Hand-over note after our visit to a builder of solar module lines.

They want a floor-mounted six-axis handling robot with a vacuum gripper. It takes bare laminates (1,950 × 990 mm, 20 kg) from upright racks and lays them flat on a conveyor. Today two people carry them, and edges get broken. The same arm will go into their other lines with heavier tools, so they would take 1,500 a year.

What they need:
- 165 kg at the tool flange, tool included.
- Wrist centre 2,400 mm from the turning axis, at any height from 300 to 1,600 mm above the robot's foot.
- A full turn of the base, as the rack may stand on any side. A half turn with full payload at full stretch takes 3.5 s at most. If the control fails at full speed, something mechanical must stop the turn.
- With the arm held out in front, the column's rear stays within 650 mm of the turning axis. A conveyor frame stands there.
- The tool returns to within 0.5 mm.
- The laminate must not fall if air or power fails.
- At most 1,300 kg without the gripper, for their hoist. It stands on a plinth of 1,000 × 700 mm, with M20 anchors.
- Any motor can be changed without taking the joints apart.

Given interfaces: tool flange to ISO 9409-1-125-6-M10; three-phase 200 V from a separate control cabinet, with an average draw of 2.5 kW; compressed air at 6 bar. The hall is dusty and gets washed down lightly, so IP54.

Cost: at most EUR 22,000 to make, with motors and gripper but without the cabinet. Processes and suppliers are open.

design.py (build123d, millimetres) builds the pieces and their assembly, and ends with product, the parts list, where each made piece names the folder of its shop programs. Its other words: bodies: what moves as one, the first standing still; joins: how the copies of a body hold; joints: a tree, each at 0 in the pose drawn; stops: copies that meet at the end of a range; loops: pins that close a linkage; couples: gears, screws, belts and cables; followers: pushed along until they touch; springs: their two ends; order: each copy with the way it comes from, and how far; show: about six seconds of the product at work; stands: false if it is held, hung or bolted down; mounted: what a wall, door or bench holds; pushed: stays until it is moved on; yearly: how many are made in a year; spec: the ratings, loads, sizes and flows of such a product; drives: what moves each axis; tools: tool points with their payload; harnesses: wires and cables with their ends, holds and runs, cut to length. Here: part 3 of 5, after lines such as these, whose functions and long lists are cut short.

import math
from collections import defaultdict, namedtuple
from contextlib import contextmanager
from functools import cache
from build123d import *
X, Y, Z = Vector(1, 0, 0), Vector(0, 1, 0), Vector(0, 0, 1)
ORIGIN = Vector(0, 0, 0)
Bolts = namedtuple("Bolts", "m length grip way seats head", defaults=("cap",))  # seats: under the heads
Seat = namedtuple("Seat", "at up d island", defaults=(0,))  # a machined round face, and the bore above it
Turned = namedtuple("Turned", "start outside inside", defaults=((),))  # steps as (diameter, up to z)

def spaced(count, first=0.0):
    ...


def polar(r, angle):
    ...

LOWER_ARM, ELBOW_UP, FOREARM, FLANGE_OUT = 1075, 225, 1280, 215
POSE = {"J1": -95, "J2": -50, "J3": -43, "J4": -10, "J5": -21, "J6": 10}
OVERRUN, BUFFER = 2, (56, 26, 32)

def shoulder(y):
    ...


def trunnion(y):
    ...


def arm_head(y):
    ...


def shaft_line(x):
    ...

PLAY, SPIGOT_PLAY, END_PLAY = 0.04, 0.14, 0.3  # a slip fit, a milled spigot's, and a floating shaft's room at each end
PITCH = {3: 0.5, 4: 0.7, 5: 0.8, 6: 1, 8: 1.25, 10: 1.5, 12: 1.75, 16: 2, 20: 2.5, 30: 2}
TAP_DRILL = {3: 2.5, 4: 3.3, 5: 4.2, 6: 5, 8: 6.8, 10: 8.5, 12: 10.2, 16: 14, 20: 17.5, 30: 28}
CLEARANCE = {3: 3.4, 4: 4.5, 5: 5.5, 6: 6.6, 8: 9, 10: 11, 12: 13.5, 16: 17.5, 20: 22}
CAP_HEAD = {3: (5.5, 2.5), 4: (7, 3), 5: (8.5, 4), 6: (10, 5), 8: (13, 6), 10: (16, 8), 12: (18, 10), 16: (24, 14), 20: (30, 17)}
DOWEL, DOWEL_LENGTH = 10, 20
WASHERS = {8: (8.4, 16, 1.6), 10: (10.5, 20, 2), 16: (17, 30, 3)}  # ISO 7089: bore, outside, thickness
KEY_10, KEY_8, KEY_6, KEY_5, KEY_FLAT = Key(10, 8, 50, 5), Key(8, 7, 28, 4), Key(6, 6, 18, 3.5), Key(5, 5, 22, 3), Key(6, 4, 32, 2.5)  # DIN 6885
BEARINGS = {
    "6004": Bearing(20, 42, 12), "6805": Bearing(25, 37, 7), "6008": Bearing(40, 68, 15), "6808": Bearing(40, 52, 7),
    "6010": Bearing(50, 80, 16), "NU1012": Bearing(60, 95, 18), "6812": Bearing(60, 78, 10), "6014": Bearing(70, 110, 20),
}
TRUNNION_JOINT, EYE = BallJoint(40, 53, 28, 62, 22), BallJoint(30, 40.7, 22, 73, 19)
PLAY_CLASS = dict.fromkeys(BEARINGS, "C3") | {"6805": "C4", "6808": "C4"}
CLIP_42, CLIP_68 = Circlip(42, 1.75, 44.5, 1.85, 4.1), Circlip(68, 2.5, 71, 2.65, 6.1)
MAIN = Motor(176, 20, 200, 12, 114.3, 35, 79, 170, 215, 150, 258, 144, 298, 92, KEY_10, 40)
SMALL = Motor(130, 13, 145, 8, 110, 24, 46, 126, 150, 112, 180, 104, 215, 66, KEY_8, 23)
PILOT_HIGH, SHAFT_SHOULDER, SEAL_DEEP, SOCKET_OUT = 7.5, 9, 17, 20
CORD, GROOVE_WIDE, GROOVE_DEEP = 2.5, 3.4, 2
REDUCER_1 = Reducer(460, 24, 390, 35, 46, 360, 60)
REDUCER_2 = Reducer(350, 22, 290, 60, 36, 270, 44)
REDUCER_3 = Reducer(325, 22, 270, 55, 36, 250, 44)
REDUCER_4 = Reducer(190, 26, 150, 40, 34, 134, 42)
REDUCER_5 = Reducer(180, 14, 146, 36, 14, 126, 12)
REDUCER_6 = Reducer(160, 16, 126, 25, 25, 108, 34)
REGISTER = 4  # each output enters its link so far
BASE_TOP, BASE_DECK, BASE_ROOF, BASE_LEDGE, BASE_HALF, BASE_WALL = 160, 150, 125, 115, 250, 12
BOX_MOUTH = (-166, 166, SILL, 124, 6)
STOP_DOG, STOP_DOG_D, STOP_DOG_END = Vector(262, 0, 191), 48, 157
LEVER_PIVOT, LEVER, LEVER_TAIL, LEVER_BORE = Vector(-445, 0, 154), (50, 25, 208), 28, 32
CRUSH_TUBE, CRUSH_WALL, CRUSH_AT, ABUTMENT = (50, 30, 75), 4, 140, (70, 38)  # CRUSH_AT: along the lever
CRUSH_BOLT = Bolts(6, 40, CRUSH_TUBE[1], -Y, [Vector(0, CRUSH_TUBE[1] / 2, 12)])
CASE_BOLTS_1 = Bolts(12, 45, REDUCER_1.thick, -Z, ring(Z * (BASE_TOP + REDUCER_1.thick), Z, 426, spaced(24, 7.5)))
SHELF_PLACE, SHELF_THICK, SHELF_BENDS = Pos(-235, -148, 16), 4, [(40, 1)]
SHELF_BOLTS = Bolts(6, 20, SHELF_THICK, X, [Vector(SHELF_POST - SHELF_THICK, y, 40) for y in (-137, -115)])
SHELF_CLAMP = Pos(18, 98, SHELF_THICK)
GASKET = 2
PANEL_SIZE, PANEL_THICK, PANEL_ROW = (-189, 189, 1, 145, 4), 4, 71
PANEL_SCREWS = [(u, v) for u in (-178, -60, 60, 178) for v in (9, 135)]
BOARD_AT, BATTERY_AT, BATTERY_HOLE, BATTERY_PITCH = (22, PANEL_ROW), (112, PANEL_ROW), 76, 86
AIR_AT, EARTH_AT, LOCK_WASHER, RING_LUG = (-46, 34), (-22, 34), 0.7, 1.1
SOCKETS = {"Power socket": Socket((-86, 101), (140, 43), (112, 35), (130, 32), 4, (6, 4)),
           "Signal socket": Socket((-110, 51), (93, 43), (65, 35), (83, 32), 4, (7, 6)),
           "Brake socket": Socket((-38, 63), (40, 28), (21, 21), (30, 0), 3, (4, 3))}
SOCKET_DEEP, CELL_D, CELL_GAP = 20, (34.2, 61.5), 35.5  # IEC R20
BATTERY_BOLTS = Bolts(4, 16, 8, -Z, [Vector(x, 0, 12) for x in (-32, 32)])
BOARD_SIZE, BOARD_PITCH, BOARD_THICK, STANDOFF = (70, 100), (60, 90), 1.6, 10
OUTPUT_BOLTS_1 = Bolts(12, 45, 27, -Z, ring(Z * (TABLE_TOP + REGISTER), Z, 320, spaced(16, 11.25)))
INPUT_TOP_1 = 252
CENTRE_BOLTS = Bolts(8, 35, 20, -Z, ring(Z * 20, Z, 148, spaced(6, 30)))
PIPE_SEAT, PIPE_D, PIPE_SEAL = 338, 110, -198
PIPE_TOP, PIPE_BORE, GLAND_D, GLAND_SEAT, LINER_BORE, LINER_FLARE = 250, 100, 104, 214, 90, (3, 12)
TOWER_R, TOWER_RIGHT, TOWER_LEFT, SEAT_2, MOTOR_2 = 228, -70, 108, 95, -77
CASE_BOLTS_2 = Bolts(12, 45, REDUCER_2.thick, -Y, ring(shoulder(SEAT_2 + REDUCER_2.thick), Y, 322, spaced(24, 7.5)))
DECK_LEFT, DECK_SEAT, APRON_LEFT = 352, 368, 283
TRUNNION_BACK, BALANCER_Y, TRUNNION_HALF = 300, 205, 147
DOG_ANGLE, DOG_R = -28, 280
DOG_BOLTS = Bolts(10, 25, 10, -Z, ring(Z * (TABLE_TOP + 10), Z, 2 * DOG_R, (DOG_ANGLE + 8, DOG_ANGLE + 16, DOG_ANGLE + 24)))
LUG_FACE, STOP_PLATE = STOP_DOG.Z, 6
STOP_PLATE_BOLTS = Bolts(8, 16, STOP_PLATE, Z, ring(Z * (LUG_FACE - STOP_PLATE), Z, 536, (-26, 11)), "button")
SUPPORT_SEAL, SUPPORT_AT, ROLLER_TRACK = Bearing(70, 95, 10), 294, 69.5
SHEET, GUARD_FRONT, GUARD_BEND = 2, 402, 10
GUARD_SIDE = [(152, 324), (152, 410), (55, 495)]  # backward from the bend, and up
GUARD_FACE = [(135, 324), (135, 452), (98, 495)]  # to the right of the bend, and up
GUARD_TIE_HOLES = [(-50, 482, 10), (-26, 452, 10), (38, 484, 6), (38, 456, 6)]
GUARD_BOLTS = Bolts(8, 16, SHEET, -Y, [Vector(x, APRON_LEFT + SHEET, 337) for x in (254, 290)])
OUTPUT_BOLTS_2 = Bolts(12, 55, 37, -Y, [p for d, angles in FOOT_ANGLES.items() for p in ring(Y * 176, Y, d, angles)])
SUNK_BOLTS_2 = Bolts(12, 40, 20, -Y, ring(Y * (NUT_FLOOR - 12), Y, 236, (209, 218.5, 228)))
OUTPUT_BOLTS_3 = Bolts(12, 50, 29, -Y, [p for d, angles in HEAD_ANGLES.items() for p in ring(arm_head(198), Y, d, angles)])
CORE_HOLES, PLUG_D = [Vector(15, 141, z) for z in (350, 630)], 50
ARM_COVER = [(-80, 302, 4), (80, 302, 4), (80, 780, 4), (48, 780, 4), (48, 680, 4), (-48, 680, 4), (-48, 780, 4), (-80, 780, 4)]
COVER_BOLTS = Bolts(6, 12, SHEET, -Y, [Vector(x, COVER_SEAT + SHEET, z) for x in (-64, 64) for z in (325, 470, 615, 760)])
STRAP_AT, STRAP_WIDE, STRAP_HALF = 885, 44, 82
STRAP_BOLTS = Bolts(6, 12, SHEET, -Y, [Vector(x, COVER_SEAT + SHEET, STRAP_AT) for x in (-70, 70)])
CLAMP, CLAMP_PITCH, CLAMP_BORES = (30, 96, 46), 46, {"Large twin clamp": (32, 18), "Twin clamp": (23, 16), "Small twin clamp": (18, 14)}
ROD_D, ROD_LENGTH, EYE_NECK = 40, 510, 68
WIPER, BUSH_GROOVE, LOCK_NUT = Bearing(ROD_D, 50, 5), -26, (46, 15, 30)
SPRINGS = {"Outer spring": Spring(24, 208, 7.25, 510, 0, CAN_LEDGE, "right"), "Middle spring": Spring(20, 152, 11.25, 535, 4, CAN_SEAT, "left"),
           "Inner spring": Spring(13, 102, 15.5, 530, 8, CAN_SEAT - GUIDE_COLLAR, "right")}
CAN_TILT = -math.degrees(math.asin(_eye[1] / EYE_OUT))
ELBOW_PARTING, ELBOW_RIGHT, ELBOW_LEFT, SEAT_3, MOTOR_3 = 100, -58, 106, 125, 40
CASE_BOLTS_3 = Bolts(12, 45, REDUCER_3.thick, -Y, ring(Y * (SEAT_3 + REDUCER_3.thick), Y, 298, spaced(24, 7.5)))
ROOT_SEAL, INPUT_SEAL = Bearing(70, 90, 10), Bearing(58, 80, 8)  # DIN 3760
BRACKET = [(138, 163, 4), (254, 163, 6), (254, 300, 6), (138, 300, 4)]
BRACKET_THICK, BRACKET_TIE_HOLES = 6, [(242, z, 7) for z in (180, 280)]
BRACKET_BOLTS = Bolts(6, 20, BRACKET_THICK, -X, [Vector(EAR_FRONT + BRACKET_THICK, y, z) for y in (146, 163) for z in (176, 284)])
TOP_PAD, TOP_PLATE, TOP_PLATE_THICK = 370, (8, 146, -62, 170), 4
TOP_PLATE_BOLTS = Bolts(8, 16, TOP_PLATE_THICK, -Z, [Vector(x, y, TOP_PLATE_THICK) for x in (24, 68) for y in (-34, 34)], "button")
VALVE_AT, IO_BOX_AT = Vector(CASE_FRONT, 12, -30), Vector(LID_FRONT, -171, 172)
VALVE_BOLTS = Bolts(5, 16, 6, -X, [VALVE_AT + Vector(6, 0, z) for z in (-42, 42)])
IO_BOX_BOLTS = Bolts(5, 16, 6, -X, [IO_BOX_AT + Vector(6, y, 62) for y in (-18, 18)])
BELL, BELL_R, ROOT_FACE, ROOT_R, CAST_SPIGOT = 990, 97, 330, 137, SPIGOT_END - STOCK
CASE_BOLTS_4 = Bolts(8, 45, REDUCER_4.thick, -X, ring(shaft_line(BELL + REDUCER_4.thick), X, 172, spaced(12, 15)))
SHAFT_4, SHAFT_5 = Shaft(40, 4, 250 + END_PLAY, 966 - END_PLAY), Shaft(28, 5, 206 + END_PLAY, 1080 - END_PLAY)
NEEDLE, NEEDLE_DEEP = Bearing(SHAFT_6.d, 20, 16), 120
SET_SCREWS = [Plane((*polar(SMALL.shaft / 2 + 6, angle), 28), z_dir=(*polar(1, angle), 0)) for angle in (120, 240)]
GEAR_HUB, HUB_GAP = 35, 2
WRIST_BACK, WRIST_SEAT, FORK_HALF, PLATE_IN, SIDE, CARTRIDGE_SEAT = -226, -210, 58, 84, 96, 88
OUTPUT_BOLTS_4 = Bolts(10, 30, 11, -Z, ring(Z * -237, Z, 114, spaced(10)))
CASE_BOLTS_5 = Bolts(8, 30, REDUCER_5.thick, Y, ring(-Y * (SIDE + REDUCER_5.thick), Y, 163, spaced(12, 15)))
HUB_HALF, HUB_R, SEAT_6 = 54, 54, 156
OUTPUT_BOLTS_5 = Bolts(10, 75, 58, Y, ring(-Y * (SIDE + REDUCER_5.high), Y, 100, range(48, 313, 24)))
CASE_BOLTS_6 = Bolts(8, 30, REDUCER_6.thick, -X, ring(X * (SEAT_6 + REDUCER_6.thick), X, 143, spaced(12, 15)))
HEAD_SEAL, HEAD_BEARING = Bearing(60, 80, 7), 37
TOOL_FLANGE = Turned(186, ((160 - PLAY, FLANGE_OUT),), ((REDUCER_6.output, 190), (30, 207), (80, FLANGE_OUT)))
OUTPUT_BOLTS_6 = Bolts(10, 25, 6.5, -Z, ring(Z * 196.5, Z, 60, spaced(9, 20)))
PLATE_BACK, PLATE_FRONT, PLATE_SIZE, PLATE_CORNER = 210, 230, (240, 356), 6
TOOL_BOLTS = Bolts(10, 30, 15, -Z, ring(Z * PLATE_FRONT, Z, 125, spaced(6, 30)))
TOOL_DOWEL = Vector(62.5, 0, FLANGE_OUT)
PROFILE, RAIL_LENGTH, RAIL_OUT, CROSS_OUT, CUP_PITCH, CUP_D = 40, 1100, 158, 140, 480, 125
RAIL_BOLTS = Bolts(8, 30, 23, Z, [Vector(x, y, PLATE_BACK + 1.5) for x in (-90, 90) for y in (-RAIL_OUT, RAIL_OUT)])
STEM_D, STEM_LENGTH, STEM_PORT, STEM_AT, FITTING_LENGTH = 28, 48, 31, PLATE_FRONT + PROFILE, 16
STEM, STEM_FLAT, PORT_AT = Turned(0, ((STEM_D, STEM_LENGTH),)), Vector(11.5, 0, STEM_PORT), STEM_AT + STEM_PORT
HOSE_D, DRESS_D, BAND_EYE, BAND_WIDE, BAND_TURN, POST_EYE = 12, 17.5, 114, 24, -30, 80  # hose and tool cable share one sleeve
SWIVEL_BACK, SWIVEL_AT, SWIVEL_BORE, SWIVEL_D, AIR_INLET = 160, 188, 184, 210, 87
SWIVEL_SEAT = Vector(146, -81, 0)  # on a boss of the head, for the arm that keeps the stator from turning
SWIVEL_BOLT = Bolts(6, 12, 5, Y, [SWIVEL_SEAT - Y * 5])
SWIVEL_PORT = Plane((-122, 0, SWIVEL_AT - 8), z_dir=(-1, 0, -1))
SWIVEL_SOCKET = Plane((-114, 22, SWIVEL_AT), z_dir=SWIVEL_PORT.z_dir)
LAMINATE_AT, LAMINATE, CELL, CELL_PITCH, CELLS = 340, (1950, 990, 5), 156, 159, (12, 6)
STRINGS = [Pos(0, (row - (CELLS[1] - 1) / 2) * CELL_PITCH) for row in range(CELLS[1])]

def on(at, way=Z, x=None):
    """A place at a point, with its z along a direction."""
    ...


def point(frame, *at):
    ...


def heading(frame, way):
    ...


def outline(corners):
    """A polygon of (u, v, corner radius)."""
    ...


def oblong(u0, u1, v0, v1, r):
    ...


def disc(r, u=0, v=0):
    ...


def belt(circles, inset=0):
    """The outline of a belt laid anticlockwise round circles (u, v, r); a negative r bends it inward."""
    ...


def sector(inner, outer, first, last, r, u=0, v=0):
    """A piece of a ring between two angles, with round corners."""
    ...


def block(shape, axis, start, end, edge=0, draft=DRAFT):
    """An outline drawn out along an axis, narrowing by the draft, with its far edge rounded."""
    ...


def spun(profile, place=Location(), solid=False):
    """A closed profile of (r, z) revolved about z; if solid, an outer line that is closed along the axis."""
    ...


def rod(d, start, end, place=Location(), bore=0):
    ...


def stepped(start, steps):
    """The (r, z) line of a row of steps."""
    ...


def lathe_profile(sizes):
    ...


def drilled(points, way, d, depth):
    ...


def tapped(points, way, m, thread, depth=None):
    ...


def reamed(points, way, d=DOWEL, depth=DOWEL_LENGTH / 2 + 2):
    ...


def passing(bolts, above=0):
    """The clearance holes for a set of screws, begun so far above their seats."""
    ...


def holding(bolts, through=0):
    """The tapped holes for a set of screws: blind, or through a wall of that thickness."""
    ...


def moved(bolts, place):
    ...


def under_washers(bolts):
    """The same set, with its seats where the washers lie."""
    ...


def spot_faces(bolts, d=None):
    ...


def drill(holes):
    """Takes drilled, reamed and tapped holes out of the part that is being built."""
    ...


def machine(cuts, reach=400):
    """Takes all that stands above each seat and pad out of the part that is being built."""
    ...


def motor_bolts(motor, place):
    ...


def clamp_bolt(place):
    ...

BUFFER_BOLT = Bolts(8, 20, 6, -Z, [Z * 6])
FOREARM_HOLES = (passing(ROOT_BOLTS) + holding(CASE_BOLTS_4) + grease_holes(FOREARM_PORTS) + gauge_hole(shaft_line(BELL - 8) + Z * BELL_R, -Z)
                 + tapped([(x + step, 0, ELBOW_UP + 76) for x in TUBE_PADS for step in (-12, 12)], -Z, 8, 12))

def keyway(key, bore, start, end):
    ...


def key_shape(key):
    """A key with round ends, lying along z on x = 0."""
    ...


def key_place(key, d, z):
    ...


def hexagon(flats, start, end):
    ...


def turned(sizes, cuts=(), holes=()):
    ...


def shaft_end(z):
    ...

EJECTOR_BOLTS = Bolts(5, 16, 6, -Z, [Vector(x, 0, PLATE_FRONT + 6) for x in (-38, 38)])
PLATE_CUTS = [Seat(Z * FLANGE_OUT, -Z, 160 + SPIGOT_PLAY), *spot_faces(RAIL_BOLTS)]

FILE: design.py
PLATE_HOLES = (passing(TOOL_BOLTS) + drilled([(p.X, p.Y, PLATE_FRONT) for p in RAIL_BOLTS.seats], -Z, CLEARANCE[8], 20) + holding(EJECTOR_BOLTS, 15)
               + reamed([(TOOL_DOWEL.X, 0, PLATE_FRONT)], -Z, depth=17) + drilled([(0, y, PLATE_FRONT) for y in (-RAIL_OUT, RAIL_OUT)], -Z, 17.5, 20)
               + drilled([(0, -AIR_INLET, PLATE_FRONT)], -Z, 8.5, 20) + drilled([(0, AIR_INLET + 3, PLATE_FRONT)], -Z, 16, 20)
               + drilled([(a * x, b * y, PLATE_FRONT) for x, y in ((84, 68), (48, 122)) for a in (1, -1) for b in (1, -1)], -Z, CLEARANCE[8], 20))


def make_gripper_plate():
    with BuildPart() as made:
        with BuildSketch(Plane.XY.offset(PLATE_BACK)):
            RectangleRounded(*PLATE_SIZE, PLATE_CORNER)
        extrude(amount=PLATE_FRONT - PLATE_BACK)
        machine(PLATE_CUTS)
        drill(PLATE_HOLES)
    return made.part


def profile_outline():
    """The 40 x 40 profile with four 8 mm T-slots."""
    edge = PROFILE / 2
    half = [(edge, 2 - edge), (edge, -4), (15.5, -4), (15.5, -10), (13, -10), (7.5, -4.5)]
    side = half + [(u, -v) for u, v in half[::-1]]
    return [tuple(Vector(p).rotate(Axis.Z, turn))[:2] for turn in spaced(4) for p in side]


RAIL_HOLES = (drilled([(-PROFILE / 2, 0, z) for z in (-CUP_PITCH, 0, CUP_PITCH)], X, CLEARANCE[8], PROFILE + 2)
              + drilled([(0, -PROFILE / 2, z) for z in (-CROSS_OUT, CROSS_OUT)], Y, CLEARANCE[8], PROFILE + 2))
CROSS_LENGTH = 2 * RAIL_OUT - PROFILE
CROSS_HOLES = [hole for way in (Z, -Z) for hole in tapped([-way * CROSS_LENGTH / 2], way, 8, 22)]


def slot_profile(length, holes):
    with BuildPart() as made:
        with BuildSketch():
            Polygon(*profile_outline(), align=None)
            Circle(TAP_DRILL[8] / 2, mode=Mode.SUBTRACT)
        extrude(amount=length / 2, both=True)
        drill(holes)
    return made.part


def make_rail():
    return slot_profile(RAIL_LENGTH, RAIL_HOLES)


def make_cross_member():
    return slot_profile(CROSS_LENGTH, CROSS_HOLES)


STEM_HOLES = tapped([ORIGIN], Z, 8, 16) + tapped([Z * STEM_LENGTH], -Z, 10, 13, 21) + tapped([STEM_FLAT], -X, 6, 11, 13)
STEM_CUTS = [Seat(STEM_FLAT, X, 17)]  # the fitting's ring seals on it


def make_cup_stem():
    return turned(STEM, STEM_CUTS, STEM_HOLES)


# ================================================================ sheet metal and the board
def bend_factor(radius, thick):
    return 0.38 if radius <= thick else 0.43 if radius <= 3 * thick else 0.5


def bend_length(radius, thick=SHEET):
    return math.pi / 2 * (radius + bend_factor(radius, thick) * thick)


def pierced(shape, holes, windows=()):
    """A flat blank less its round holes (u, v, d) and its windows."""
    with BuildSketch() as blank:
        add(shape)
        add([disc(d / 2, u, v) for u, v, d in holes] + list(windows), mode=Mode.SUBTRACT)
    return blank.face()


def folded(blank, thick, bends=(), radius=0):
    """A blank with square bends across its x, each as (x where it starts, 1 up or -1 down)."""
    flat, place, start = block(blank, Z, 0, thick, draft=0), Location(), -1000
    with BuildPart() as made:
        for end, side in (*bends, (1000, 0)):
            leg = flat & block(oblong(start, end, -1000, 1000, 0), Z, -1, thick + 1, draft=0)
            add(place * leg)
            if side:
                hinge = Vector(end, 0, thick + radius if side > 0 else -radius)
                add(place * Solid.revolve(leg.faces().sort_by(Axis.X)[-1], 90, Axis(hinge, -Y * side)))
                start = end + bend_length(radius, thick)
                place = place * Pos(hinge) * Rot(0, -90 * side, 0) * Pos(-hinge) * Pos(end - start, 0, 0)
    return made.part


GUARD_PLACE = on((GUARD_FRONT - GUARD_BEND - SHEET, APRON_LEFT + SHEET, 0), -Y)
GUARD_BENDS = [(0, 1)]


def guard_blank():
    corners = [(-u, v, 4) for u, v in GUARD_SIDE] + [(u + bend_length(GUARD_BEND), v, 4) for u, v in GUARD_FACE[::-1]]
    screws = [(p.X - GUARD_PLACE.position.X, p.Z, CLEARANCE[8]) for p in GUARD_BOLTS.seats]
    return pierced(outline(corners), screws + GUARD_TIE_HOLES)


def make_cable_guard():
    return folded(guard_blank(), SHEET, GUARD_BENDS, GUARD_BEND)


def arm_cover_blank():
    return pierced(outline(ARM_COVER), [(p.X, p.Z, CLEARANCE[6]) for p in COVER_BOLTS.seats])


def make_arm_cover():
    return folded(arm_cover_blank(), SHEET)


_crown = CLAMP[1] / 2 + 0.3 - SHEET
_legs = (STRAP_HALF - _crown - 3 * SHEET, CLAMP[2] - 3 * SHEET, 2 * _crown, CLAMP[2] - 3 * SHEET)
STRAP_BENDS = [(sum(_legs[:k + 1]) + k * bend_length(SHEET), side) for k, side in enumerate((1, -1, -1, 1))]


def strap_blank():
    length, inset = STRAP_BENDS[-1][0] + bend_length(SHEET) + _legs[0], STRAP_HALF - STRAP_BOLTS.seats[1].X
    return pierced(oblong(0, length, -STRAP_WIDE / 2, STRAP_WIDE / 2, 5), [(u, 0, 7) for u in (inset, length - inset)])


def make_harness_strap():
    return folded(strap_blank(), SHEET, STRAP_BENDS, SHEET)


def bracket_blank():
    return pierced(outline(BRACKET), [(p.Y, p.Z, CLEARANCE[6]) for p in BRACKET_BOLTS.seats] + BRACKET_TIE_HOLES)


def make_harness_bracket():
    return folded(bracket_blank(), BRACKET_THICK)


def equipment_plate_blank():
    return pierced(oblong(*TOP_PLATE, 6), [(p.X, p.Y, CLEARANCE[8]) for p in TOP_PLATE_BOLTS.seats])


def make_equipment_plate():
    return folded(equipment_plate_blank(), TOP_PLATE_THICK)


def dog_blank():
    return pierced(sector(DOG_R - 11, DOG_R + 17, DOG_ANGLE - 10, DOG_ANGLE + 30, 4), [(p.X, p.Y, CLEARANCE[10]) for p in DOG_BOLTS.seats])


def make_zero_dog():
    return folded(dog_blank(), DOG_BOLTS.grip)


def stop_plate_blank():
    holes = [(p.X, p.Y, CLEARANCE[8]) for p in STOP_PLATE_BOLTS.seats]
    notch = belt([(x, 0, STOP_DOG_D / 2 + 1) for x in (0, STOP_DOG.X)])
    return pierced(sector(246, 300, DOG_ANGLE - 6, DOG_ANGLE + 46, 4), holes, [notch])


def make_stop_plate():
    return folded(stop_plate_blank(), STOP_PLATE)


LEVER_HOLE = reamed([Y * LEVER[1] / 2], -Y, LEVER_BORE, LEVER[1] + 2)


def make_stop_lever():
    with BuildPart() as made:
        with BuildSketch(Plane.XY.offset(-LEVER_TAIL)):
            Rectangle(*LEVER[:2])
        extrude(amount=LEVER_TAIL + LEVER[2])
        drill(LEVER_HOLE)
    return made.part


CRUSH_HOLE = drilled(CRUSH_BOLT.seats, CRUSH_BOLT.way, 7, CRUSH_TUBE[1] + 2)


def make_crush_tube():
    wide, high, long = CRUSH_TUBE
    with BuildPart() as made:
        with BuildSketch():
            RectangleRounded(wide, high, 2 * CRUSH_WALL)
            RectangleRounded(wide - 2 * CRUSH_WALL, high - 2 * CRUSH_WALL, CRUSH_WALL, mode=Mode.SUBTRACT)
        extrude(amount=long)
        drill(CRUSH_HOLE)
    return made.part


SHELF_TAP = holding(clamp_bolt(SHELF_CLAMP), SHELF_THICK)


def clamp_bracket_blank():
    """The ear's holes are placed by their height when it is bent up."""
    floor = SHELF_BENDS[0][0] + bend_length(SHELF_THICK, SHELF_THICK) - 2 * SHELF_THICK - SHELF_PLACE.position.Z
    holes = [(floor + p.Z, p.Y - SHELF_PLACE.position.Y, CLEARANCE[6]) for p in SHELF_BOLTS.seats]
    return pierced(outline([(0, 0, 4), (74, 0, 4), (74, 44, 4), (36, 44, 2), (36, 148, 4), (0, 148, 4)]), holes)


def make_clamp_bracket():
    with BuildPart() as made:
        add(folded(clamp_bracket_blank(), SHELF_THICK, SHELF_BENDS, SHELF_THICK))
        drill(SHELF_TAP)
    return made.part


def around(at, du, dv):
    return sorted({(at[0] + a * du / 2, at[1] + b * dv / 2) for a in (1, -1) for b in (1, -1)})


FITTING_BOLTS = [Bolts(m, 10, 4, -Z, [Vector(*p, PANEL_THICK + 4) for p in around(at, *pitch)])
                 for m, at, pitch in [(4, BATTERY_AT, (0, BATTERY_PITCH)), *((s.screw, s.at, s.pitch) for s in SOCKETS.values())]]
PANEL_TAPS = [hole for bolts in FITTING_BOLTS for hole in holding(bolts, PANEL_THICK)]


def gasket_blank():
    return pierced(oblong(*PANEL_SIZE), [(*p, CLEARANCE[6]) for p in PANEL_SCREWS], [oblong(*BOX_MOUTH)])


def make_panel_gasket():
    return folded(gasket_blank(), GASKET)


def panel_blank():
    holes = [(*p, CLEARANCE[6]) for p in PANEL_SCREWS] + [(*p, 4.2) for p in around(BOARD_AT, *BOARD_PITCH)] + [(*AIR_AT, 16.5), (*EARTH_AT, 6)]
    sizes = [(BATTERY_AT, (BATTERY_HOLE, BATTERY_HOLE)), *((s.at, s.hole) for s in SOCKETS.values())]
    windows = [oblong(u - w / 2, u + w / 2, v - h / 2, v + h / 2, 2) for (u, v), (w, h) in sizes]
    return pierced(oblong(*PANEL_SIZE), holes, windows)


def make_connector_panel():
    with BuildPart() as made:
        extrude(panel_blank(), PANEL_THICK, dir=Z)
        drill(PANEL_TAPS)
    return made.part


def encoder_nets(axis):
    return ["SCREEN", "+5V", "0V", "BACKUP", "0V", f"D{axis}N", f"D{axis}P"]


def make_encoder_board():
    with BuildPart() as made:
        with BuildSketch():
            Rectangle(*BOARD_SIZE)
            with GridLocations(*BOARD_PITCH, 2, 2):
                Circle(1.6, mode=Mode.SUBTRACT)
        extrude(amount=BOARD_THICK)
    return made.part


# ================================================================ bought parts
def screw_shape(m, length, head):
    across, key = CAP_HEAD[m]
    if head == "cap":
        top, crown = m, [(across / 2, 0), (across / 2, 0.9 * m), (0.45 * across, m)]
    else:
        top, key, crown = 4.4, 5, [(7, 0), (7, 0.7), (6.3, 1.8), (3.2, 4.4)]
    with BuildPart() as made:
        add(spun([(m / 2 - 0.5, -length), (m / 2, 0.5 - length), (m / 2, 0), *crown], solid=True))
        add(hexagon(key, 0.45 * top, top), mode=Mode.SUBTRACT)
    return made.part


def set_screw():
    with BuildPart() as made:
        add(spun([(2.4, -6), (3, -5.4), (3, 0)], solid=True))
        add(hexagon(3, -2.3, 0), mode=Mode.SUBTRACT)
    return made.part


def washer(bore, outside, thick):
    return rod(outside, 0, thick, bore=bore)


def bearing_ring(sizes, outer):
    """The rolling elements are drawn as a rib on the inner ring, which runs in the outer ring's track."""
    land, track = (sizes.bore + share * (sizes.outside - sizes.bore) for share in (0.25, 0.45))
    first, last = 0.28 * sizes.width, 0.72 * sizes.width
    if outer:
        return turned(Turned(0, ((sizes.outside, sizes.width),), ((land + 0.6, first - 0.05), (track + 0.1, last + 0.05), (land + 0.6, sizes.width))))
    return turned(Turned(0, ((land, first), (track, last), (land, sizes.width)), ((sizes.bore, sizes.width),)))


def roller_ring(sizes, outer):
    """The rollers are drawn as a rib in the outer ring, which holds them."""
    if outer:
        return turned(Turned(0, ((sizes.outside, sizes.width),), ((82, 4), (ROLLER_TRACK + 0.08, sizes.width - 4), (82, sizes.width))))
    return turned(Turned(0, ((ROLLER_TRACK, sizes.width),), ((sizes.bore, sizes.width),)))


def needle_bearing():
    """Cup, rollers and seals as one ring, at their sizes when pressed in."""
    return turned(Turned(0, ((NEEDLE.outside, NEEDLE.width),), ((NEEDLE.bore + 0.03, NEEDLE.width),)))


def circlip(clip):
    """As it lies in its groove, with an eye at each end."""
    r = clip.groove / 2
    eyes = [polar(r - clip.wide - 0.5, side * 24) for side in (1, -1)]
    with BuildPart() as made:
        with BuildSketch():
            add(sector(r - clip.wide, r, 18, 342, 0.5))
            with Locations(eyes):
                Circle(2.8)
                Circle(1.25, mode=Mode.SUBTRACT)
        extrude(amount=clip.thick)
    return made.part


def o_ring(d):
    """The ring that seals a spigot of this diameter, squeezed by a fifth."""
    return Solid.make_torus((d + CORD) / 2 - GROOVE_DEEP, CORD / 2)


def o_ring_groove(d, z):
    return rod(d + 2, z - GROOVE_WIDE / 2, z + GROOVE_WIDE / 2, bore=d - 2 * GROOVE_DEEP)


def motor_sockets(motor):
    """The mouths of the power and brake socket and of the encoder socket."""
    return Vector(motor.body / 2 + SOCKET_OUT, 0, 28 - motor.stack), Vector(motor.cap / 2 + SOCKET_OUT, 0, -motor.tail - 16)


def motor_case(motor):
    with BuildPart() as made:
        with BuildSketch() as flange:
            Rectangle(motor.flange, motor.flange)
            chamfer(flange.vertices(), 6)
        extrude(amount=-motor.ears)
        with BuildSketch():
            RegularPolygon(motor.body / 2, 8, major_radius=False, rotation=22.5)
        extrude(amount=-motor.stack)
        add(rod(motor.brake, -motor.tail, -motor.stack))
        add(rod(motor.pilot - PLAY, 0, PILOT_HIGH))
        add(rod(motor.socket + 3, -SOCKET_OUT, 0, on(motor_sockets(motor)[0], X)))
        add(o_ring_groove(motor.pilot, PILOT_HIGH / 2), mode=Mode.SUBTRACT)
        add(spun(stepped(-motor.tail, ((motor.brake - 16, -motor.stack), (motor.shaft + 0.2, 16 - motor.stack),
                                       (motor.rotor + 2, -motor.ears - 8), (motor.shaft + 8.2, PILOT_HIGH))), solid=True), mode=Mode.SUBTRACT)
        drill(passing(motor_bolts(motor, Location())))
    return made.part


def motor_rotor(motor):
    with BuildPart() as made:
        add(rod(motor.shaft, -motor.tail - 14, motor.reach))
        add(rod(motor.rotor, 17 - motor.stack, -motor.ears - 9))
        add(rod(motor.shaft + 8, -motor.ears - 9, SHAFT_SHOULDER))
        add(key_place(motor.key, motor.shaft, motor.reach - 3 - motor.key.length / 2) * key_shape(motor.key))
        drill(shaft_end(motor.reach))
    return made.part


def motor_brake(motor):
    return rod(motor.brake - 16, -motor.tail, -motor.stack, bore=motor.shaft + 1)


def motor_encoder(motor):
    with BuildPart() as made:
        add(rod(70, -motor.tail - 24, -motor.tail))
        add(rod(motor.shaft + 1, -motor.tail - 15, -motor.tail), mode=Mode.SUBTRACT)
    return made.part


def motor_cap(motor):
    with BuildPart() as made:
        add(block(disc(motor.cap / 2), Z, -motor.tail, -motor.length, 12, draft=4))
        add(rod(20, -SOCKET_OUT - 4, 0, on(motor_sockets(motor)[1], X)))
        add(block(disc(motor.cap / 2 - 4), Z, -motor.tail, 4 - motor.length, 8, draft=4), mode=Mode.SUBTRACT)
    return made.part


# each reducer's sizes, its place in the link that holds its case, and its bolts
REDUCERS = {
    1: (REDUCER_1, on(Z * BASE_TOP), CASE_BOLTS_1), 2: (REDUCER_2, on(shoulder(SEAT_2), Y), CASE_BOLTS_2),
    3: (REDUCER_3, on(Y * SEAT_3, Y), CASE_BOLTS_3), 4: (REDUCER_4, on(shaft_line(BELL), X), CASE_BOLTS_4),
    5: (REDUCER_5, on(-Y * SIDE, -Y), CASE_BOLTS_5), 6: (REDUCER_6, on(X * SEAT_6, X), CASE_BOLTS_6),
}
OUTPUTS = {
    1: (on(Z * BASE_TOP), OUTPUT_BOLTS_1), 2: (on(Y * SEAT_2, Y), OUTPUT_BOLTS_2), 3: (on(arm_head(SEAT_3), Y), OUTPUT_BOLTS_3),
    4: (on(Z * (BELL - FOREARM)), OUTPUT_BOLTS_4), 5: (on(-Y * SIDE, -Y), OUTPUT_BOLTS_5), 6: (on(Z * SEAT_6), OUTPUT_BOLTS_6),
}
INPUTS = {
    1: Turned(0, ((170, INPUT_TOP_1 - BASE_TOP), (124 - PLAY, 98)), ((114, 98),)),
    2: Turned(-163, ((54, 20),), ((MAIN.shaft, -90), (9, -80), (20, 20))), 3: Turned(-76, ((54, 20),), ((MAIN.shaft, -3), (9, 7), (20, 20))),
    4: Turned(-70, ((58, -10), (64, 4), (58, 14)), ((SHAFT_4.d, -24), (33, 14))), 5: Turned(-30, ((44, 6), (26, 14 + HUB_GAP), (20, 37))),
    6: Turned(-64, ((GEAR_HUB, 20),), ((20, -42), (9, -31), (20, 20))),
}


def reducer_case(axis):
    sizes, place, bolts = REDUCERS[axis]
    outside = [(sizes.spigot - 2 * PLAY, 0), (sizes.flange, sizes.thick)] + [(sizes.spigot, sizes.case)] * (sizes.case > sizes.thick)
    inside = ((sizes.output + 0.4, -12), (sizes.output + 10.4, 10), (sizes.output + 0.4, sizes.case))
    with BuildPart() as made:
        add(spun(lathe_profile(Turned(-sizes.sunk, outside, inside))))
        add(o_ring_groove(sizes.spigot, -SEAL_DEEP), mode=Mode.SUBTRACT)
        drill(passing(moved(bolts, place.inverse())))
    return made.part


def output_holes(axis):
    place, bolts = OUTPUTS[axis]
    sets = [bolts, SUNK_BOLTS_2] if axis == 2 else [bolts]
    return [hole for each in sets for hole in (passing if axis == 5 else holding)(moved(each, place.inverse()))]


def reducer_output(axis):
    sizes, shaft = REDUCERS[axis][0], INPUTS[axis]
    start = HUB_HALF - REGISTER - SIDE if axis == 5 else -sizes.sunk
    bore = shaft.outside[0][0] + 0.4
    inside = {1: ((PIPE_D + 0.1, -0.5), (bore, sizes.high)), 4: ((bore, -10.1), (bore + 6, 4.1), (bore, sizes.high)),
              5: ((20, -30.5), (bore, 6.5), (28, sizes.high))}.get(axis, ((bore, sizes.high),))
    outside = ((sizes.output - 2 * PLAY, -11.8), (sizes.output + 10, 9.8), (sizes.output - 2 * PLAY, sizes.high))
    return turned(Turned(start, outside, inside), holes=output_holes(axis))


def input_holes(axis):
    return holding(moved(CENTRE_BOLTS, Pos(0, 0, INPUT_TOP_1 - BASE_TOP))) if axis == 1 else shaft_end(37) if axis == 5 else []


def reducer_input(axis):
    shaft, key = INPUTS[axis], {2: MAIN.key, 3: MAIN.key, 4: KEY_FLAT, 6: KEY_6}.get(axis)
    with BuildPart() as made:
        add(turned(shaft, holes=input_holes(axis)))
        if key:
            add(keyway(key, shaft.inside[0][0], shaft.start, shaft.inside[0][1]), mode=Mode.SUBTRACT)
        if axis == 5:
            add(key_place(KEY_6, 20, 25) * key_shape(KEY_6))
    return made.part


def lip_seal(bore, outside, width):
    a, b = bore / 2, outside / 2 + 0.05
    return spun([(b, 0), (b, width), (a + 2, width), (a - 0.3, 3), (a + 2, 1), (a + 4, 2), (a + 5, width - 3), (b - 3, width - 3), (b - 3, 0)])


def joint_ball(joint):
    with BuildPart() as made:
        Sphere(joint.ball / 2)
        add(rod(joint.outside, -joint.inner / 2, joint.inner / 2, bore=joint.bore), mode=Mode.INTERSECT)
    return made.part


def joint_ring(joint):
    with BuildPart() as made:
        add(turned(Turned(-joint.outer / 2, ((joint.outside, joint.outer / 2),))))
        Sphere(joint.ball / 2 + 0.15, mode=Mode.SUBTRACT)
    return made.part


def rod_end():
    """Along z from the rod's end; the eye's axis is y."""
    with BuildPart() as made:
        add(on(Z * EYE_NECK, Y) * joint_ring(EYE))
        add(spun([(15, -42), (15, 22), (8, 40)], solid=True))
    return made.part


def buffer_block():
    with BuildPart() as made:
        add(block(oblong(-BUFFER[0] / 2, BUFFER[0] / 2, -BUFFER[1] / 2, BUFFER[1] / 2, 5), Z, 0, BUFFER[2], 3, draft=0))
        machine(spot_faces(BUFFER_BOLT))
        drill(passing(BUFFER_BOLT))
    return made.part


def wiper():
    a, b, high = WIPER.bore / 2, WIPER.outside / 2 + 0.05, WIPER.width
    return spun([(a + 1, 0), (b, 0), (b, high), (a + 2.5, high), (a - 0.2, high + 2), (a - 0.2, high + 1), (a + 1, high - 2)])


def breather():
    with BuildPart() as made:
        add(spun([(2, -7), (4, -7), (4, 0), (5, 0), (5, 7), (0, 8), (0, 0), (2, 0)]))
        add(hexagon(12, 0, 4))
    return made.part


def pipe_gland():
    bores = [(0, side * CLAMP_PITCH / 2, d) for side, d in zip((1, -1), CLAMP_BORES["Large twin clamp"])]
    return block(pierced(disc(GLAND_D / 2 + 0.3), bores), Z, -CLAMP[0] / 2, CLAMP[0] / 2, draft=0)


def twin_clamp(bores):
    with BuildPart() as made:
        add(block(oblong(-CLAMP[1] / 2, CLAMP[1] / 2, 0, CLAMP[2], 4), X, -CLAMP[0] / 2, CLAMP[0] / 2, draft=0))
        add([rod(bore, -20, 20, on((0, side * CLAMP_PITCH / 2, CLAMP[2] / 2), X)) for side, bore in zip((1, -1), bores)], mode=Mode.SUBTRACT)
        machine(spot_faces(clamp_bolt(Location()), 11))
        drill(passing(clamp_bolt(Location())))
    return made.part


def hose_band():
    with BuildPart() as made:
        with BuildSketch():
            add(belt([(0, 0, 99), (0, -BAND_EYE, 14)]))
            add([disc(95), disc(DRESS_D / 2, 0, -BAND_EYE)], mode=Mode.SUBTRACT)
        extrude(amount=BAND_WIDE)
    return made.part


def hose_post():
    eye = on(Z * POST_EYE, X)
    with BuildPart() as made:
        add([rod(8, -12, 0), hexagon(13, 0, POST_EYE - 12), rod(30, -10, 10, eye, bore=DRESS_D)])
    return made.part


def grease_nipple():
    with BuildPart() as made:
        add(spun([(4, -6), (4, 0), (2.5, 5), (2.2, 8), (3.3, 10), (2.2, 12.5)], solid=True))
        add(hexagon(9, 0, 4))
    return made.part


def cap_plug():
    return spun([(0, 0), (22, 0), (22, -10), (PLUG_D / 2 - 0.5, -10), (PLUG_D / 2 + 0.1, -8), (PLUG_D / 2 + 0.1, 0), (29, 0), (28, 2), (0, 2)])


def flanged(size, pitch, m=4):
    """A fitting's flange on the panel, with its screw holes."""
    return block(pierced(oblong(-size[0] / 2, size[0] / 2, -size[1] / 2, size[1] / 2, 4), [(*p, CLEARANCE[m]) for p in around((0, 0), *pitch)]), Z, 0, 4, draft=0)


def panel_socket(socket):
    """A bulkhead housing with its crimp insert, whose contacts are drawn on an even grid"""
    u, v = (size / 2 - 0.5 for size in socket.hole)
    wall = min(4, socket.pitch[0] / 2 - u - 3)
    with BuildPart() as made:
        add(flanged(socket.flange, socket.pitch, socket.screw))
        add(block(oblong(-u - wall, u + wall, -v - wall, v + wall, 3), Z, 4, 28, draft=0))
        add(block(oblong(-u, u, -v, v, 2), Z, 0, -SOCKET_DEEP, draft=0))
        add(block(oblong(-u, u, -v, v, 2), Z, 28, 16, draft=0), mode=Mode.SUBTRACT)
        with Locations(Z * 16), GridLocations(1.8 * u / socket.contacts[0], 1.8 * v / socket.contacts[1], *socket.contacts):
            Hole(v / socket.contacts[1] / 2.5, 8)
    return made.part


def battery_box():
    half = BATTERY_HOLE / 2 - 0.5
    with BuildPart() as made:
        add(flanged((88, 96), (0, BATTERY_PITCH)))
        add(block(oblong(-half, half, -half, half, 8), Z, 4, -CELL_D[1], draft=0))
        add([rod(CELL_D[0] + 0.6, 4 - CELL_D[1], 4, Pos(*p)) for p in around((0, 0), CELL_GAP, CELL_GAP)], mode=Mode.SUBTRACT)
        drill(holding(BATTERY_BOLTS))
    return made.part


def battery_lid():
    with BuildPart() as made:
        add(block(oblong(-42, 42, -38, 38, 10), Z, 4, 12, 3))
        drill(passing(BATTERY_BOLTS))
    return made.part


def bulkhead_union():
    with BuildPart() as made:
        add(rod(16, -22, 22))
        add(hexagon(21, 0, 7))
        add(rod(8, -22, 22), mode=Mode.SUBTRACT)
    return made.part


def nut_shape(flats, high, bore):
    with BuildPart() as made:
        add(hexagon(flats, 0, high))
        add(rod(bore, 0, high), mode=Mode.SUBTRACT)
    return made.part


def air_valve():
    """Along z from its foot; the air passes along x."""
    with BuildPart() as made:
        add(block(oblong(-24, 24, -50, 50, 5), Z, 0, 6, draft=0))
        add(block(oblong(-50, 46, -26, 30, 5), Z, 6, 44, 3, draft=0))
        add([rod(40, 44, 70, Pos(14, 2)), rod(36, -44, 34, on((-36, 0, 44), Y)), rod(18, -66, 62, on((0, 10, 24), X))])
        drill(passing(moved(VALVE_BOLTS, on(VALVE_AT, X).inverse())))
    return made.part


def io_box():
    with BuildPart() as made:
        add(block(oblong(-30, 30, -50, 70, 5), Z, 0, 6, draft=0))
        add(block(oblong(-31, 31, -50, 52, 6), Z, 6, 96, 4, draft=0))
        drill(passing(moved(IO_BOX_BOLTS, on(IO_BOX_AT, X).inverse())))
    return made.part


def ejector():
    with BuildPart() as made:
        add(block(oblong(-45, 45, -14, 14, 4), Z, PLATE_FRONT, PLATE_FRONT + 6, draft=0))
        add(block(oblong(-30, 30, -26, 26, 4), Z, PLATE_FRONT, PORT_AT + 12, 2, draft=0))
        add(block(oblong(-9, 9, -AIR_INLET - 9, 0, 4), Z, PLATE_FRONT + 14, PLATE_FRONT + 32, draft=0))
        add(rod(8, PLATE_BACK - 6, PLATE_FRONT + 14, Pos(0, -AIR_INLET), bore=6))
        drill(passing(EJECTOR_BOLTS))
    return made.part


def swivel_rotor():
    """Clamped on the tool flange; a groove round it leads the air to the ejector's pipe."""
    middle = (SWIVEL_AT + PLATE_BACK) / 2
    with BuildPart() as made:
        add(turned(Turned(SWIVEL_BACK, ((SWIVEL_BORE, middle - 4), (2 * AIR_INLET, middle + 2), (SWIVEL_BORE, PLATE_BACK)),
                          ((REDUCER_6.flange + 3, SWIVEL_AT), (TOOL_FLANGE.outside[0][0], PLATE_BACK)))))
        drill(drilled([(0, -AIR_INLET, PLATE_BACK)], -Z, 8, 13))
    return made.part


def swivel_stator():
    """Along z; its arm is screwed to the head."""
    outer, foot, back = -SWIVEL_D / 2 + 3, SWIVEL_BOLT.seats[0].Y, SWIVEL_SEAT.X - 8
    arm = [(SWIVEL_SEAT.Y, back), (foot, back), (foot, SEAT_6 - 3), (outer, SEAT_6 - 3), (outer, SWIVEL_BACK + 1), (outer + 8, SWIVEL_BACK + 1),
           (outer + 8, SEAT_6 + 2), (SWIVEL_SEAT.Y, SEAT_6 + 2)]
    with BuildPart() as made:
        add(turned(Turned(SWIVEL_BACK, ((SWIVEL_D, PLATE_BACK - 2),), ((SWIVEL_BORE + 0.2, PLATE_BACK - 2),))))
        add(block(outline([(*corner, 0) for corner in arm]), Y, -10, 10, draft=0))
        drill(passing(moved(SWIVEL_BOLT, on(ORIGIN, X).inverse())))
        add(block(oblong(-117, -93, -12, 32, 3), Z, SWIVEL_AT, SWIVEL_AT + 15, draft=0))
        add([rod(16, -20, 0, SWIVEL_PORT.location, bore=8), rod(12, -10, 0, SWIVEL_SOCKET.location)])
    return made.part


def suction_cup():
    r, high = CUP_D / 2, LAMINATE_AT - STEM_AT - STEM_LENGTH
    return spun([(2.5, -10), (5, -10), (5, 0), (36, 0), (40, 7), (50, 11), (r, high - 1.5), (r, high), (r - 5, high), (46, 15), (2.5, 12)])


def push_fitting():
    return spun([(1.5, -5), (3, -5), (3, 0), (6.5, 0), (6.5, FITTING_LENGTH), (1.5, FITTING_LENGTH)])


def slot_nut():
    with BuildPart() as made:
        add(block(outline([(-8, 0, 0), (8, 0, 0), (8, 3.5, 0), (4.5, 7.3, 0), (-4.5, 7.3, 0), (-8, 3.5, 0)]), X, -11, 11, draft=0))
        add(rod(8, 0, 7.3), mode=Mode.SUBTRACT)
    return made.part


def end_cap():
    with BuildPart() as made:
        add(block(oblong(-PROFILE / 2, PROFILE / 2, -PROFILE / 2, PROFILE / 2, 3), Z, 0, 4, 1, draft=0))
        add(spun([(3, -12), (TAP_DRILL[8] / 2 + 0.04, -10), (TAP_DRILL[8] / 2 + 0.04, 0)], solid=True))
    return made.part


def cell_string():
    with BuildSketch() as cell:
        Rectangle(CELL, CELL)
        chamfer(cell.vertices(), 11)
    with BuildPart() as made:
        with BuildSketch():
            with GridLocations(CELL_PITCH, 0, CELLS[0], 1):
                add(cell.sketch)
            Rectangle(CELL_PITCH * (CELLS[0] - 1), 2)
        extrude(amount=LAMINATE[2])
    return made.part


def laminate():
    """The laminate round and between its strings."""
    with BuildPart() as made:
        Box(*LAMINATE, align=(Align.CENTER, Align.CENTER, Align.MIN))
        with Locations(STRINGS):
            add(cell_string(), mode=Mode.SUBTRACT)
    return made.part


TURRET = Rot(0, 0, 180)
BASE = TURRET * Rot(0, 0, -POSE["J1"])
ARM = TURRET * Pos(shoulder(0)) * Rot(0, POSE["J2"], 0)
ELBOW = ARM * Pos(arm_head(0)) * Rot(0, -POSE["J3"], 0)
WRIST = ELBOW * Pos(shaft_line(FOREARM)) * Rot(POSE["J4"], 0, 0)
HEAD = WRIST * Rot(0, -POSE["J5"], 0)
TOOL = HEAD * Rot(POSE["J6"], 0, 0) * on(ORIGIN, X)
BALANCER = TURRET * Pos(trunnion(BALANCER_Y)) * Rot(0, CAN_TILT, 0)

# ================================================================ list of pieces
# The foundry solution-treats and ages the A356 castings to T6 before they are machined; that has no step of its own
YELLOW, IRON, DUCTILE, ALLOY = "#e8b400 paint", "cast iron", "ductile iron", "aluminium A356"
GEAR_STEEL, TOUGH_STEEL = "case-hardening steel 16MnCr5", "alloy steel 42CrMo4"
MADE = {
    (DUCTILE, "#2b2c2a paint"): ["Base"],
    (IRON, YELLOW): ["Turret", "Support cheek"],
    (DUCTILE, YELLOW): ["Table", "Lower arm", "Balancer housing", "Balancer lid", "Wrist body", "Wrist head"],
    (ALLOY, YELLOW): ["Elbow housing", "Gear case", "Gear cover", "Forearm", "Left wrist cover", "Right wrist cover"],
    (GEAR_STEEL, "steel"): ["Centre gear", "Pinion 1", "Pinion 4", "Pinion 5", "Wheel 4", "Wheel 5", "Side gear", "Side pinion", "Side idler",
                            "Input bevel 5", "Cross bevel 5", "Input bevel 6", "Cross bevel 6"],
    (TOUGH_STEEL, "blackened steel"): ["Support pin", "Trunnion pin", "Crank pin", "Tool flange", "Stop lever", "Lever pin"],
    ("steel C45", "steel"): ["Drive shaft 4", "Drive shaft 5", "Cartridge", "Large cartridge", "Bearing spacer", "Inner spacer", "Hub spacer", "Piston",
                             "Coupling", "Idler pin"],
    ("steel DC01", "steel"): ["Shim", "Large shim"],
    ("mild steel S235", "steel"): ["End washer"],
    ("steel C45", "blackened steel"): ["Cable pipe"],
    ("mild steel S235", "zinc steel"): ["Crush tube", "Clamp bracket"],
    ("rubber EPDM", "black rubber"): ["Panel gasket"],
    ("steel C45", YELLOW): ["Wrist adapter"],
    ("hardened shaft steel", "chrome"): ["Piston rod"],
    ("phosphor bronze", "bronze"): ["Rod bush"],
    ("acetal (POM)", "white plastic"): ["Spring guide", "Pipe liner"],
    ("hardened shaft steel", "steel"): ["Drive shaft 6"],
    ("spring steel", "black paint"): list(SPRINGS),
    ("steel DC01", YELLOW): ["Cable guard", "Arm cover", "Harness strap"],
    ("mild steel S235", YELLOW): ["Harness bracket", "Zero dog", "Stop plate"],
    ("steel DC01", "#2b2c2a paint"): ["Connector panel", "Equipment plate"],
    ("aluminium 6061-T6", "aluminium"): ["Gripper plate", "Cup stem"],
    ("aluminium 6063-T6", "aluminium"): ["Rail", "Cross member"],
    ("FR4", "green plastic"): ["Encoder board"],
}
PIECES = {name: {"folder": name.lower().replace(" ", "_"), "material": material, "finish": finish}
          for (material, finish), names in MADE.items() for name in names}


def buy(name, sold_as, finish="steel", material="steel", **more):
    PIECES[name] = {"bought": sold_as, "finish": finish, "material": material, **more}

def threads(holes):
    return [{"male": False, "d": h.tap, "pitch": h.pitch, "from": tuple(h.at), "to": tuple(h.at + h.way * h.thread)} for h in holes if h.tap]


def stud(d, start, end, pitch=None, male=True):
    return [{"male": male, "d": d, "pitch": pitch or PITCH[d], "from": (0, 0, start), "to": (0, 0, end)}]


MOTOR_PARTS = {"case": ("black paint", "steel"), "brake": ("steel", "steel"), "encoder": ("black plastic", "ABS"),
               "cap": ("#b3202a plastic", "PBT-GF30"), "rotor": ("steel", "steel")}
for size, rating, weights in (("Main", "4.5 kW, stall torque 30 N m at 32 A (80 peak),", (16500, 2600, 250, 150, 7500)), ("Wrist", "2.5 kW, stall torque 12 N m at 13 A (32 peak),", (6600, 1200, 250, 90, 2900))):
    for (part, look), grams in zip(MOTOR_PARTS.items(), weights):
        buy(f"{size} motor {part}", f"AC servo motor 200 V {rating} up to 4000 rpm, with 90 V brake, thermal protector and absolute encoder", *look, grams=grams)
    PIECES[f"{size} motor rotor"]["threads"] = threads(shaft_end((MAIN if size == "Main" else SMALL).reach))
# ratio, allowed load torque in N m, and grams of case, output and input. The wrist's outline sets the size of reducers 4 and 5;
# units of that size last their rated 6000 hours at a mean torque of 600 to 800 N m, and the payload on the flange asks 350
REDUCER_DATA = {1: (45, 3100, 16500, 56000, 7500), 2: (215, 5400, 10000, 44000, 2500), 3: (210, 4400, 9000, 37000, 1000),
                4: (60, 980, 3300, 6400, 900), 5: (60, 980, 2000, 5000, 500), 6: (81, 490, 1600, 3500, 400)}
for axis, (ratio, torque, *grams) in REDUCER_DATA.items():
    unit = f"{'hollow ' * (axis in (1, 4))}cycloidal reducer {ratio}:1 {torque} N m, flange {REDUCERS[axis][0].flange}, with main bearings and lip seals"
    buy(f"Reducer {axis} case", unit, YELLOW if axis in (4, 6) else "blackened steel", grams=grams[0])
    buy(f"Reducer {axis} output", unit, "blackened steel", grams=grams[1], threads=threads(output_holes(axis)))
    buy(f"Reducer {axis} input", unit, grams=grams[2], threads=threads(input_holes(axis)))
for code, sizes in BEARINGS.items():
    listed = "{} bearing {} {} {}x{}x{}".format("cylindrical roller" if "NU" in code else "sealed ball", code, PLAY_CLASS[code], *sizes)
    buy(f"Bearing {code} inner", listed)
    buy(f"Bearing {code} outer", listed)
buy("Needle bearing", "sealed drawn-cup needle bearing HK1416-2RS {}x{}x{}".format(*NEEDLE))
for clip in (CLIP_42, CLIP_68):
    buy(f"Circlip {clip.bore}", f"circlip DIN 472 {clip.bore}x{clip.thick}", "blackened steel", "spring steel", flexible=True)
buy("Dowel", f"ISO2338 {DOWEL}x{DOWEL_LENGTH}")
buy("Key 6x6", "parallel key DIN 6885 A 6x6x18")
buy("Key 5x5", "parallel key DIN 6885 A 5x5x22")
buy("Key 6x4", "parallel key DIN 6885-3 A 6x4x32")
buy("Set screw", "ISO4026 M6x6", "blackened steel")
buy("Idler washer", "large washer ISO 7093 8.4x24x2", "zinc steel")
for name, sizes in (("Lip seal", ROOT_SEAL), ("Input seal", INPUT_SEAL), ("Support seal", SUPPORT_SEAL), ("Head seal", HEAD_SEAL)):
    buy(name, "shaft seal DIN 3760 A {}x{}x{}".format(*sizes), "black rubber", "rubber NBR")
buy("Rod end", "sealed maintenance-free rod end GAR 30 UK-2RS, M30x2", threads=stud(30, 22, -42))
buy("Rod end ball", "sealed maintenance-free rod end GAR 30 UK-2RS, M30x2")
buy("Lock nut", "thin nut ISO 8675 M30x2", "zinc steel", threads=stud(30, 0, LOCK_NUT[1], male=False))
buy("Wiper", "rod wiper {}x{}x{}".format(*WIPER), "black rubber", "rubber NBR")
buy("Breather", "sintered breather plug M8", "brass", "brass", threads=stud(8, 0, -7))
buy("Pipe gland", "split ring seal {} for two bundles of {} and {} mm".format(GLAND_D, *CLAMP_BORES["Large twin clamp"]), "black rubber", "rubber EPDM")
for part in ("inner", "outer"):
    buy(f"Trunnion bearing {part}", "sealed spherical plain bearing GE 40 UK-2RS 40x62x28")
buy("Buffer", "stop buffer {}x{}x{}, polyurethane on a steel foot".format(*BUFFER), "black plastic", "steel", grams=110)
for name, bores in CLAMP_BORES.items():
    buy(name, "twin cable clamp for {} and {} mm, in two halves".format(*bores), "black plastic", "PA6")
buy("Hose band", "band clamp 190 with a hose eye", "black plastic", "PA6")
buy("Hose post", "rubber-lined hose clamp 18 on a spacer bolt M8", "black plastic", "steel", threads=stud(8, 0, -12))
buy("Grease nipple", "grease nipple DIN 71412 A M8", "zinc steel", threads=stud(8, 0, -6))
buy("Cap plug", "cap plug 50", "black plastic", "LDPE")
buy("Power socket", "heavy-duty bulkhead socket 24 B, earthed frame with four modules 3 x 40 A 690 V and two 6 x 16 A 500 V", "grey paint", "aluminium", grams=420)
buy("Brake socket", "heavy-duty bulkhead socket 3 A, 12 crimp contacts 10 A 400 V", "grey paint", "aluminium", grams=50)
buy("Signal socket", "heavy-duty bulkhead socket 10 B, 42 crimp contacts 10 A 250 V, coded", "grey paint", "aluminium", grams=170)
buy("Battery box", "panel battery box for 4 R20 cells, 6 V", "black plastic", "ABS", grams=110, threads=threads(holding(BATTERY_BOLTS)))
buy("Battery lid", "panel battery box for 4 R20 cells, 6 V", "black plastic", "ABS", grams=30)
buy("D cell", "alkaline cell IEC LR20 1.5 V", "black paint", grams=140)
buy("Air inlet", "bulkhead push-in union 8 mm, M16x1.5", "brass", "brass", threads=stud(16, 0, -22, 1.5))
buy("Air inlet nut", "lock nut M16x1.5", "brass", "brass", threads=stud(16, 0, 5, 1.5, False))
buy("Earth stud", "STUD M6x20", "zinc steel")
buy("Lock washer", "toothed lock washer DIN 6798 A 6.4", "zinc steel")
buy("Earth nut", "ISO4032 M6", "zinc steel")
buy("Standoff", f"STANDOFF M3x{STANDOFF}", "zinc steel")
# The supply valve and the ejector's suction valve are open without power, so a stop keeps the vacuum. If the air fails, the non-return
# valve keeps it and the switch reports its fall. Only the controller's blow-off output lets the laminate go.
buy("Air valve", "3/2 solenoid valve 24 V 2 W, normally open, with filter regulator, 8 bar", "#33363a paint", "aluminium", grams=750)
buy("Terminal box", "sealed terminal box 24 V with three M12 sockets", "black plastic", "PA6", grams=450)
buy("Ejector", "compact vacuum ejector 24 V 4 W, six ports, 6 bar, with normally open suction valve, normally shut blow-off valve, non-return valve and vacuum switch",
    "aluminium", "aluminium", grams=560)
for part in ("rotor", "stator"):
    buy(f"Swivel {part}", "hollow swivel 160x210x50 with clamp collar and torque arm, one air passage 8 bar and five slip rings 24 V 2 A", "aluminium", "aluminium")
buy("Suction cup", "flat suction cup 125, M10 stud", "#c4c8d0 rubber", "silicone", grams=170, threads=stud(10, 0, -10))
buy("Push fitting", "push-in fitting M6 for 8 mm tube, with sealing ring and a flow check that shuts off an open cup", "nickel", "brass", threads=stud(6, 0, -5))
buy("Slot nut", "T-slot nut 8, M8", "zinc steel", threads=stud(8, 0, 7.3, male=False))
buy("End cap", "end cap for 40 x 40 profile, with a ribbed peg", "black plastic", "PA6")
for m in WASHERS:
    buy(f"Washer M{m}", f"ISO7089 M{m}", "zinc steel")
# The laminate's 20 kg are shared out by area
buy("Laminate", "solar laminate, 72 cells", "white plastic", "glass", grams=2000, prop=True)
buy("Cell string", "solar laminate, 72 cells", "#0c0c12 plastic", "silicon", grams=3000, prop=True)

# ================================================================ order of assembly
# Threadlocker on all screws and on the rod end is not listed among the joins
# Liquid gasket on the flat joints of the grease rooms and under the flanges of the panel's fittings is not drawn
# Dowels (m6), keys (in P9 seats) and the self-clinching stud and standoffs are pressed in, but drawn at their nominal sizes
PLACES, BODIES, BODY_OF = defaultdict(list), defaultdict(list), {}
JOINS, JOINTS, COUPLES, ROTORS = [], [], [], {}
BENCHES = [[]]


def copy(piece, body, place):
    PLACES[piece].append(place)
    name = f"{piece}-{len(PLACES[piece])}"
    BODIES[body].append(name)
    BODY_OF[name] = body
    return name


def step(names, way, travel):
    BENCHES[-1].append({"put": names, "from": tuple(way), "travel": travel} if BENCHES[-1] else {"put": names})


def round_a_corner(frame, *moves):
    """What was put last has no straight way in; the moves lead from its place outward."""
    BENCHES[-1][-1] = {"put": BENCHES[-1][-1]["put"], "path": [tuple(point(frame, move) - frame.position) for move in moves]}


def put(piece, body, place, way=Z, travel=120, join=None):
    """Adds one copy, which comes from this side of its own frame."""
    name = copy(piece, body, place)
    step([name], heading(place, way), travel)
    if join:
        JOINS.append([name, *join])
    return name


@contextmanager
def aside(title, frame, way=Z, travel=150):
    """What is put inside is built on a bench, and then fitted as one."""
    BENCHES.append([])
    yield
    steps = BENCHES.pop()
    first = not BENCHES[-1]
    BENCHES[-1].append({"group": title, "steps": steps})
    BENCHES[-1].append({"put": ["@" + title]} | ({} if first else {"from": tuple(heading(frame, way)), "travel": travel}))


def screw(bolts, frame, body, deep=0):
    """A set of screws; some lie deep in a bore."""
    size = f"M{bolts.m}x{bolts.length}"
    piece, standard = (f"Screw {size}", "ISO4762") if bolts.head == "cap" else (f"Button screw {size}", "ISO7380")
    buy(piece, f"{standard} {size}", "blackened steel")
    names = [copy(piece, body, frame * Plane(p, z_dir=-bolts.way).location) for p in bolts.seats]
    step(names, heading(frame, -bolts.way), bolts.length + 2 + deep)
    return names


def screw_on_washers(bolts, frame, body):
    """Hardened washers spread the heads' force on a casting."""
    names = [copy(f"Washer M{bolts.m}", body, frame * on(p, -bolts.way)) for p in under_washers(bolts).seats]
    step(names, heading(frame, -bolts.way), 30)
    return screw(bolts, frame, body)


def dowel(points, frame, way, host):
    """Dowels that stand half their length out of a face."""
    for p in points:
        put("Dowel", BODY_OF[host], frame * on(p - way * DOWEL_LENGTH / 2, way), travel=DOWEL_LENGTH, join=(host, "press"))


def bearing(code, place, turning, housing, way=Z, travel=120, pressed=True):
    """Presses or slides a bearing into its housing, and gives its inner ring."""
    inner, outer = copy(f"Bearing {code} inner", turning, place), copy(f"Bearing {code} outer", BODY_OF[housing], place)
    step([inner, outer], heading(place, way), travel)
    if pressed:
        JOINS.append([outer, housing, "press"])
    return inner


def retain(clip, body, frame, face, way):
    """A circlip against a bearing's face."""
    put(f"Circlip {clip.bore}", body, frame * on(Z * face, way), travel=20)


def seated(shaft, *rings):
    JOINS.extend([inner, shaft, "press"] for inner in rings)
    return shaft


def seal(d, body, place, way):
    bore = f"{d - 2 * GROOVE_DEEP:.0f}"
    buy(f"O ring {bore}", f"ORING {bore}x{CORD}", "black rubber", "rubber NBR")
    put(f"O ring {bore}", body, place, way, 200)


def grease(ports, frame, body):
    """Each grease room has a nipple at its inlet and a screw in its outlet."""
    for (inlet, out, _), (outlet, out_too, _) in zip(ports[::2], ports[1::2]):
        put("Grease nipple", body, frame * on(inlet, out), travel=12)
        screw(Bolts(8, 8, 0, -out_too, [outlet]), frame, body)


def hinge(name, carrier, place, body=None, **more):
    JOINTS.append({"name": name, "type": "hinge", "on": carrier, "moves": body or name, "at": tuple(place.position), "axis": tuple(heading(place, Z)), **more})


def couple(follows, drive, ratio, follower, driver, **more):
    COUPLES.append({"follows": follows, "drive": drive, "ratio": ratio, "between": [follower, driver], **more})


def meshed(wheel_place, wheel, at, pinion):
    """The place of a pinion on a parallel axis, turned so that its teeth lie in the wheel's gaps."""
    near = point(wheel_place.inverse(), at)
    toward = math.degrees(math.atan2(near.Y, near.X))
    return wheel_place * Pos(near) * Rot(0, 0, toward + 180 + (toward * wheel.teeth + 180) / pinion.teeth)


def keyed_gear(piece, body, place, shaft_end_at):
    """A gear on a keyed shaft's end, held by a washer and a screw."""
    name = put(piece, body, place, travel=80)
    put("End washer", body, place * Pos(0, 0, shaft_end_at + 1), travel=40)
    screw(Bolts(8, 16, 5, -Z, [Z * (shaft_end_at + 5)], "button"), place, body)
    return name


def fit_motor(axis, place, body, rotor_body, rotor_place, pinion=None):
    motor, size = (MAIN, "Main") if axis <= 3 else (SMALL, "Wrist")
    with aside(f"motor {axis}", place, -Z, 110):
        parts = [copy(f"{size} motor {part}", *((rotor_body, rotor_place) if part == "rotor" else (body, place))) for part in MOTOR_PARTS]
        step(parts, Z, 0)
        seal(motor.pilot, body, place * Pos(0, 0, PILOT_HIGH / 2), Z)
        if pinion:
            keyed_gear(pinion, rotor_body, rotor_place, motor.reach)
        if axis == 6:
            put("Coupling", rotor_body, rotor_place)
            for seat in SET_SCREWS:
                put("Set screw", rotor_body, rotor_place * seat.location, travel=10)
    screw(motor_bolts(motor, Location()), place, body)
    if axis in (2, 3):  # the reducer's input gear is screwed to the motor's shaft, and comes out with the motor
        screw(Bolts(8, 25, 13, -Z, [Z * (motor.reach + 13)]), rotor_place, rotor_body, deep=130)
    ROTORS[axis] = dict(zip(MOTOR_PARTS, parts), place=place, motor=motor)


def fit_reducer(axis, frame, body, output_frame, output_body, input_body, input_place):
    sizes, place, bolts = REDUCERS[axis]
    with aside(f"reducer {axis}", frame * place, travel=180):
        step([copy(f"Reducer {axis} case", body, frame * place), copy(f"Reducer {axis} output", output_body, output_frame * OUTPUTS[axis][0]),
              copy(f"Reducer {axis} input", input_body, input_place)], Z, 0)
        seal(sizes.spigot, body, frame * place * Pos(0, 0, -SEAL_DEEP), -Z)
    screw(bolts, frame, body)
    couple(input_body, f"J{axis}", -REDUCER_DATA[axis][0], f"Reducer {axis} input-1", f"Reducer {axis} output-1", unit=True)
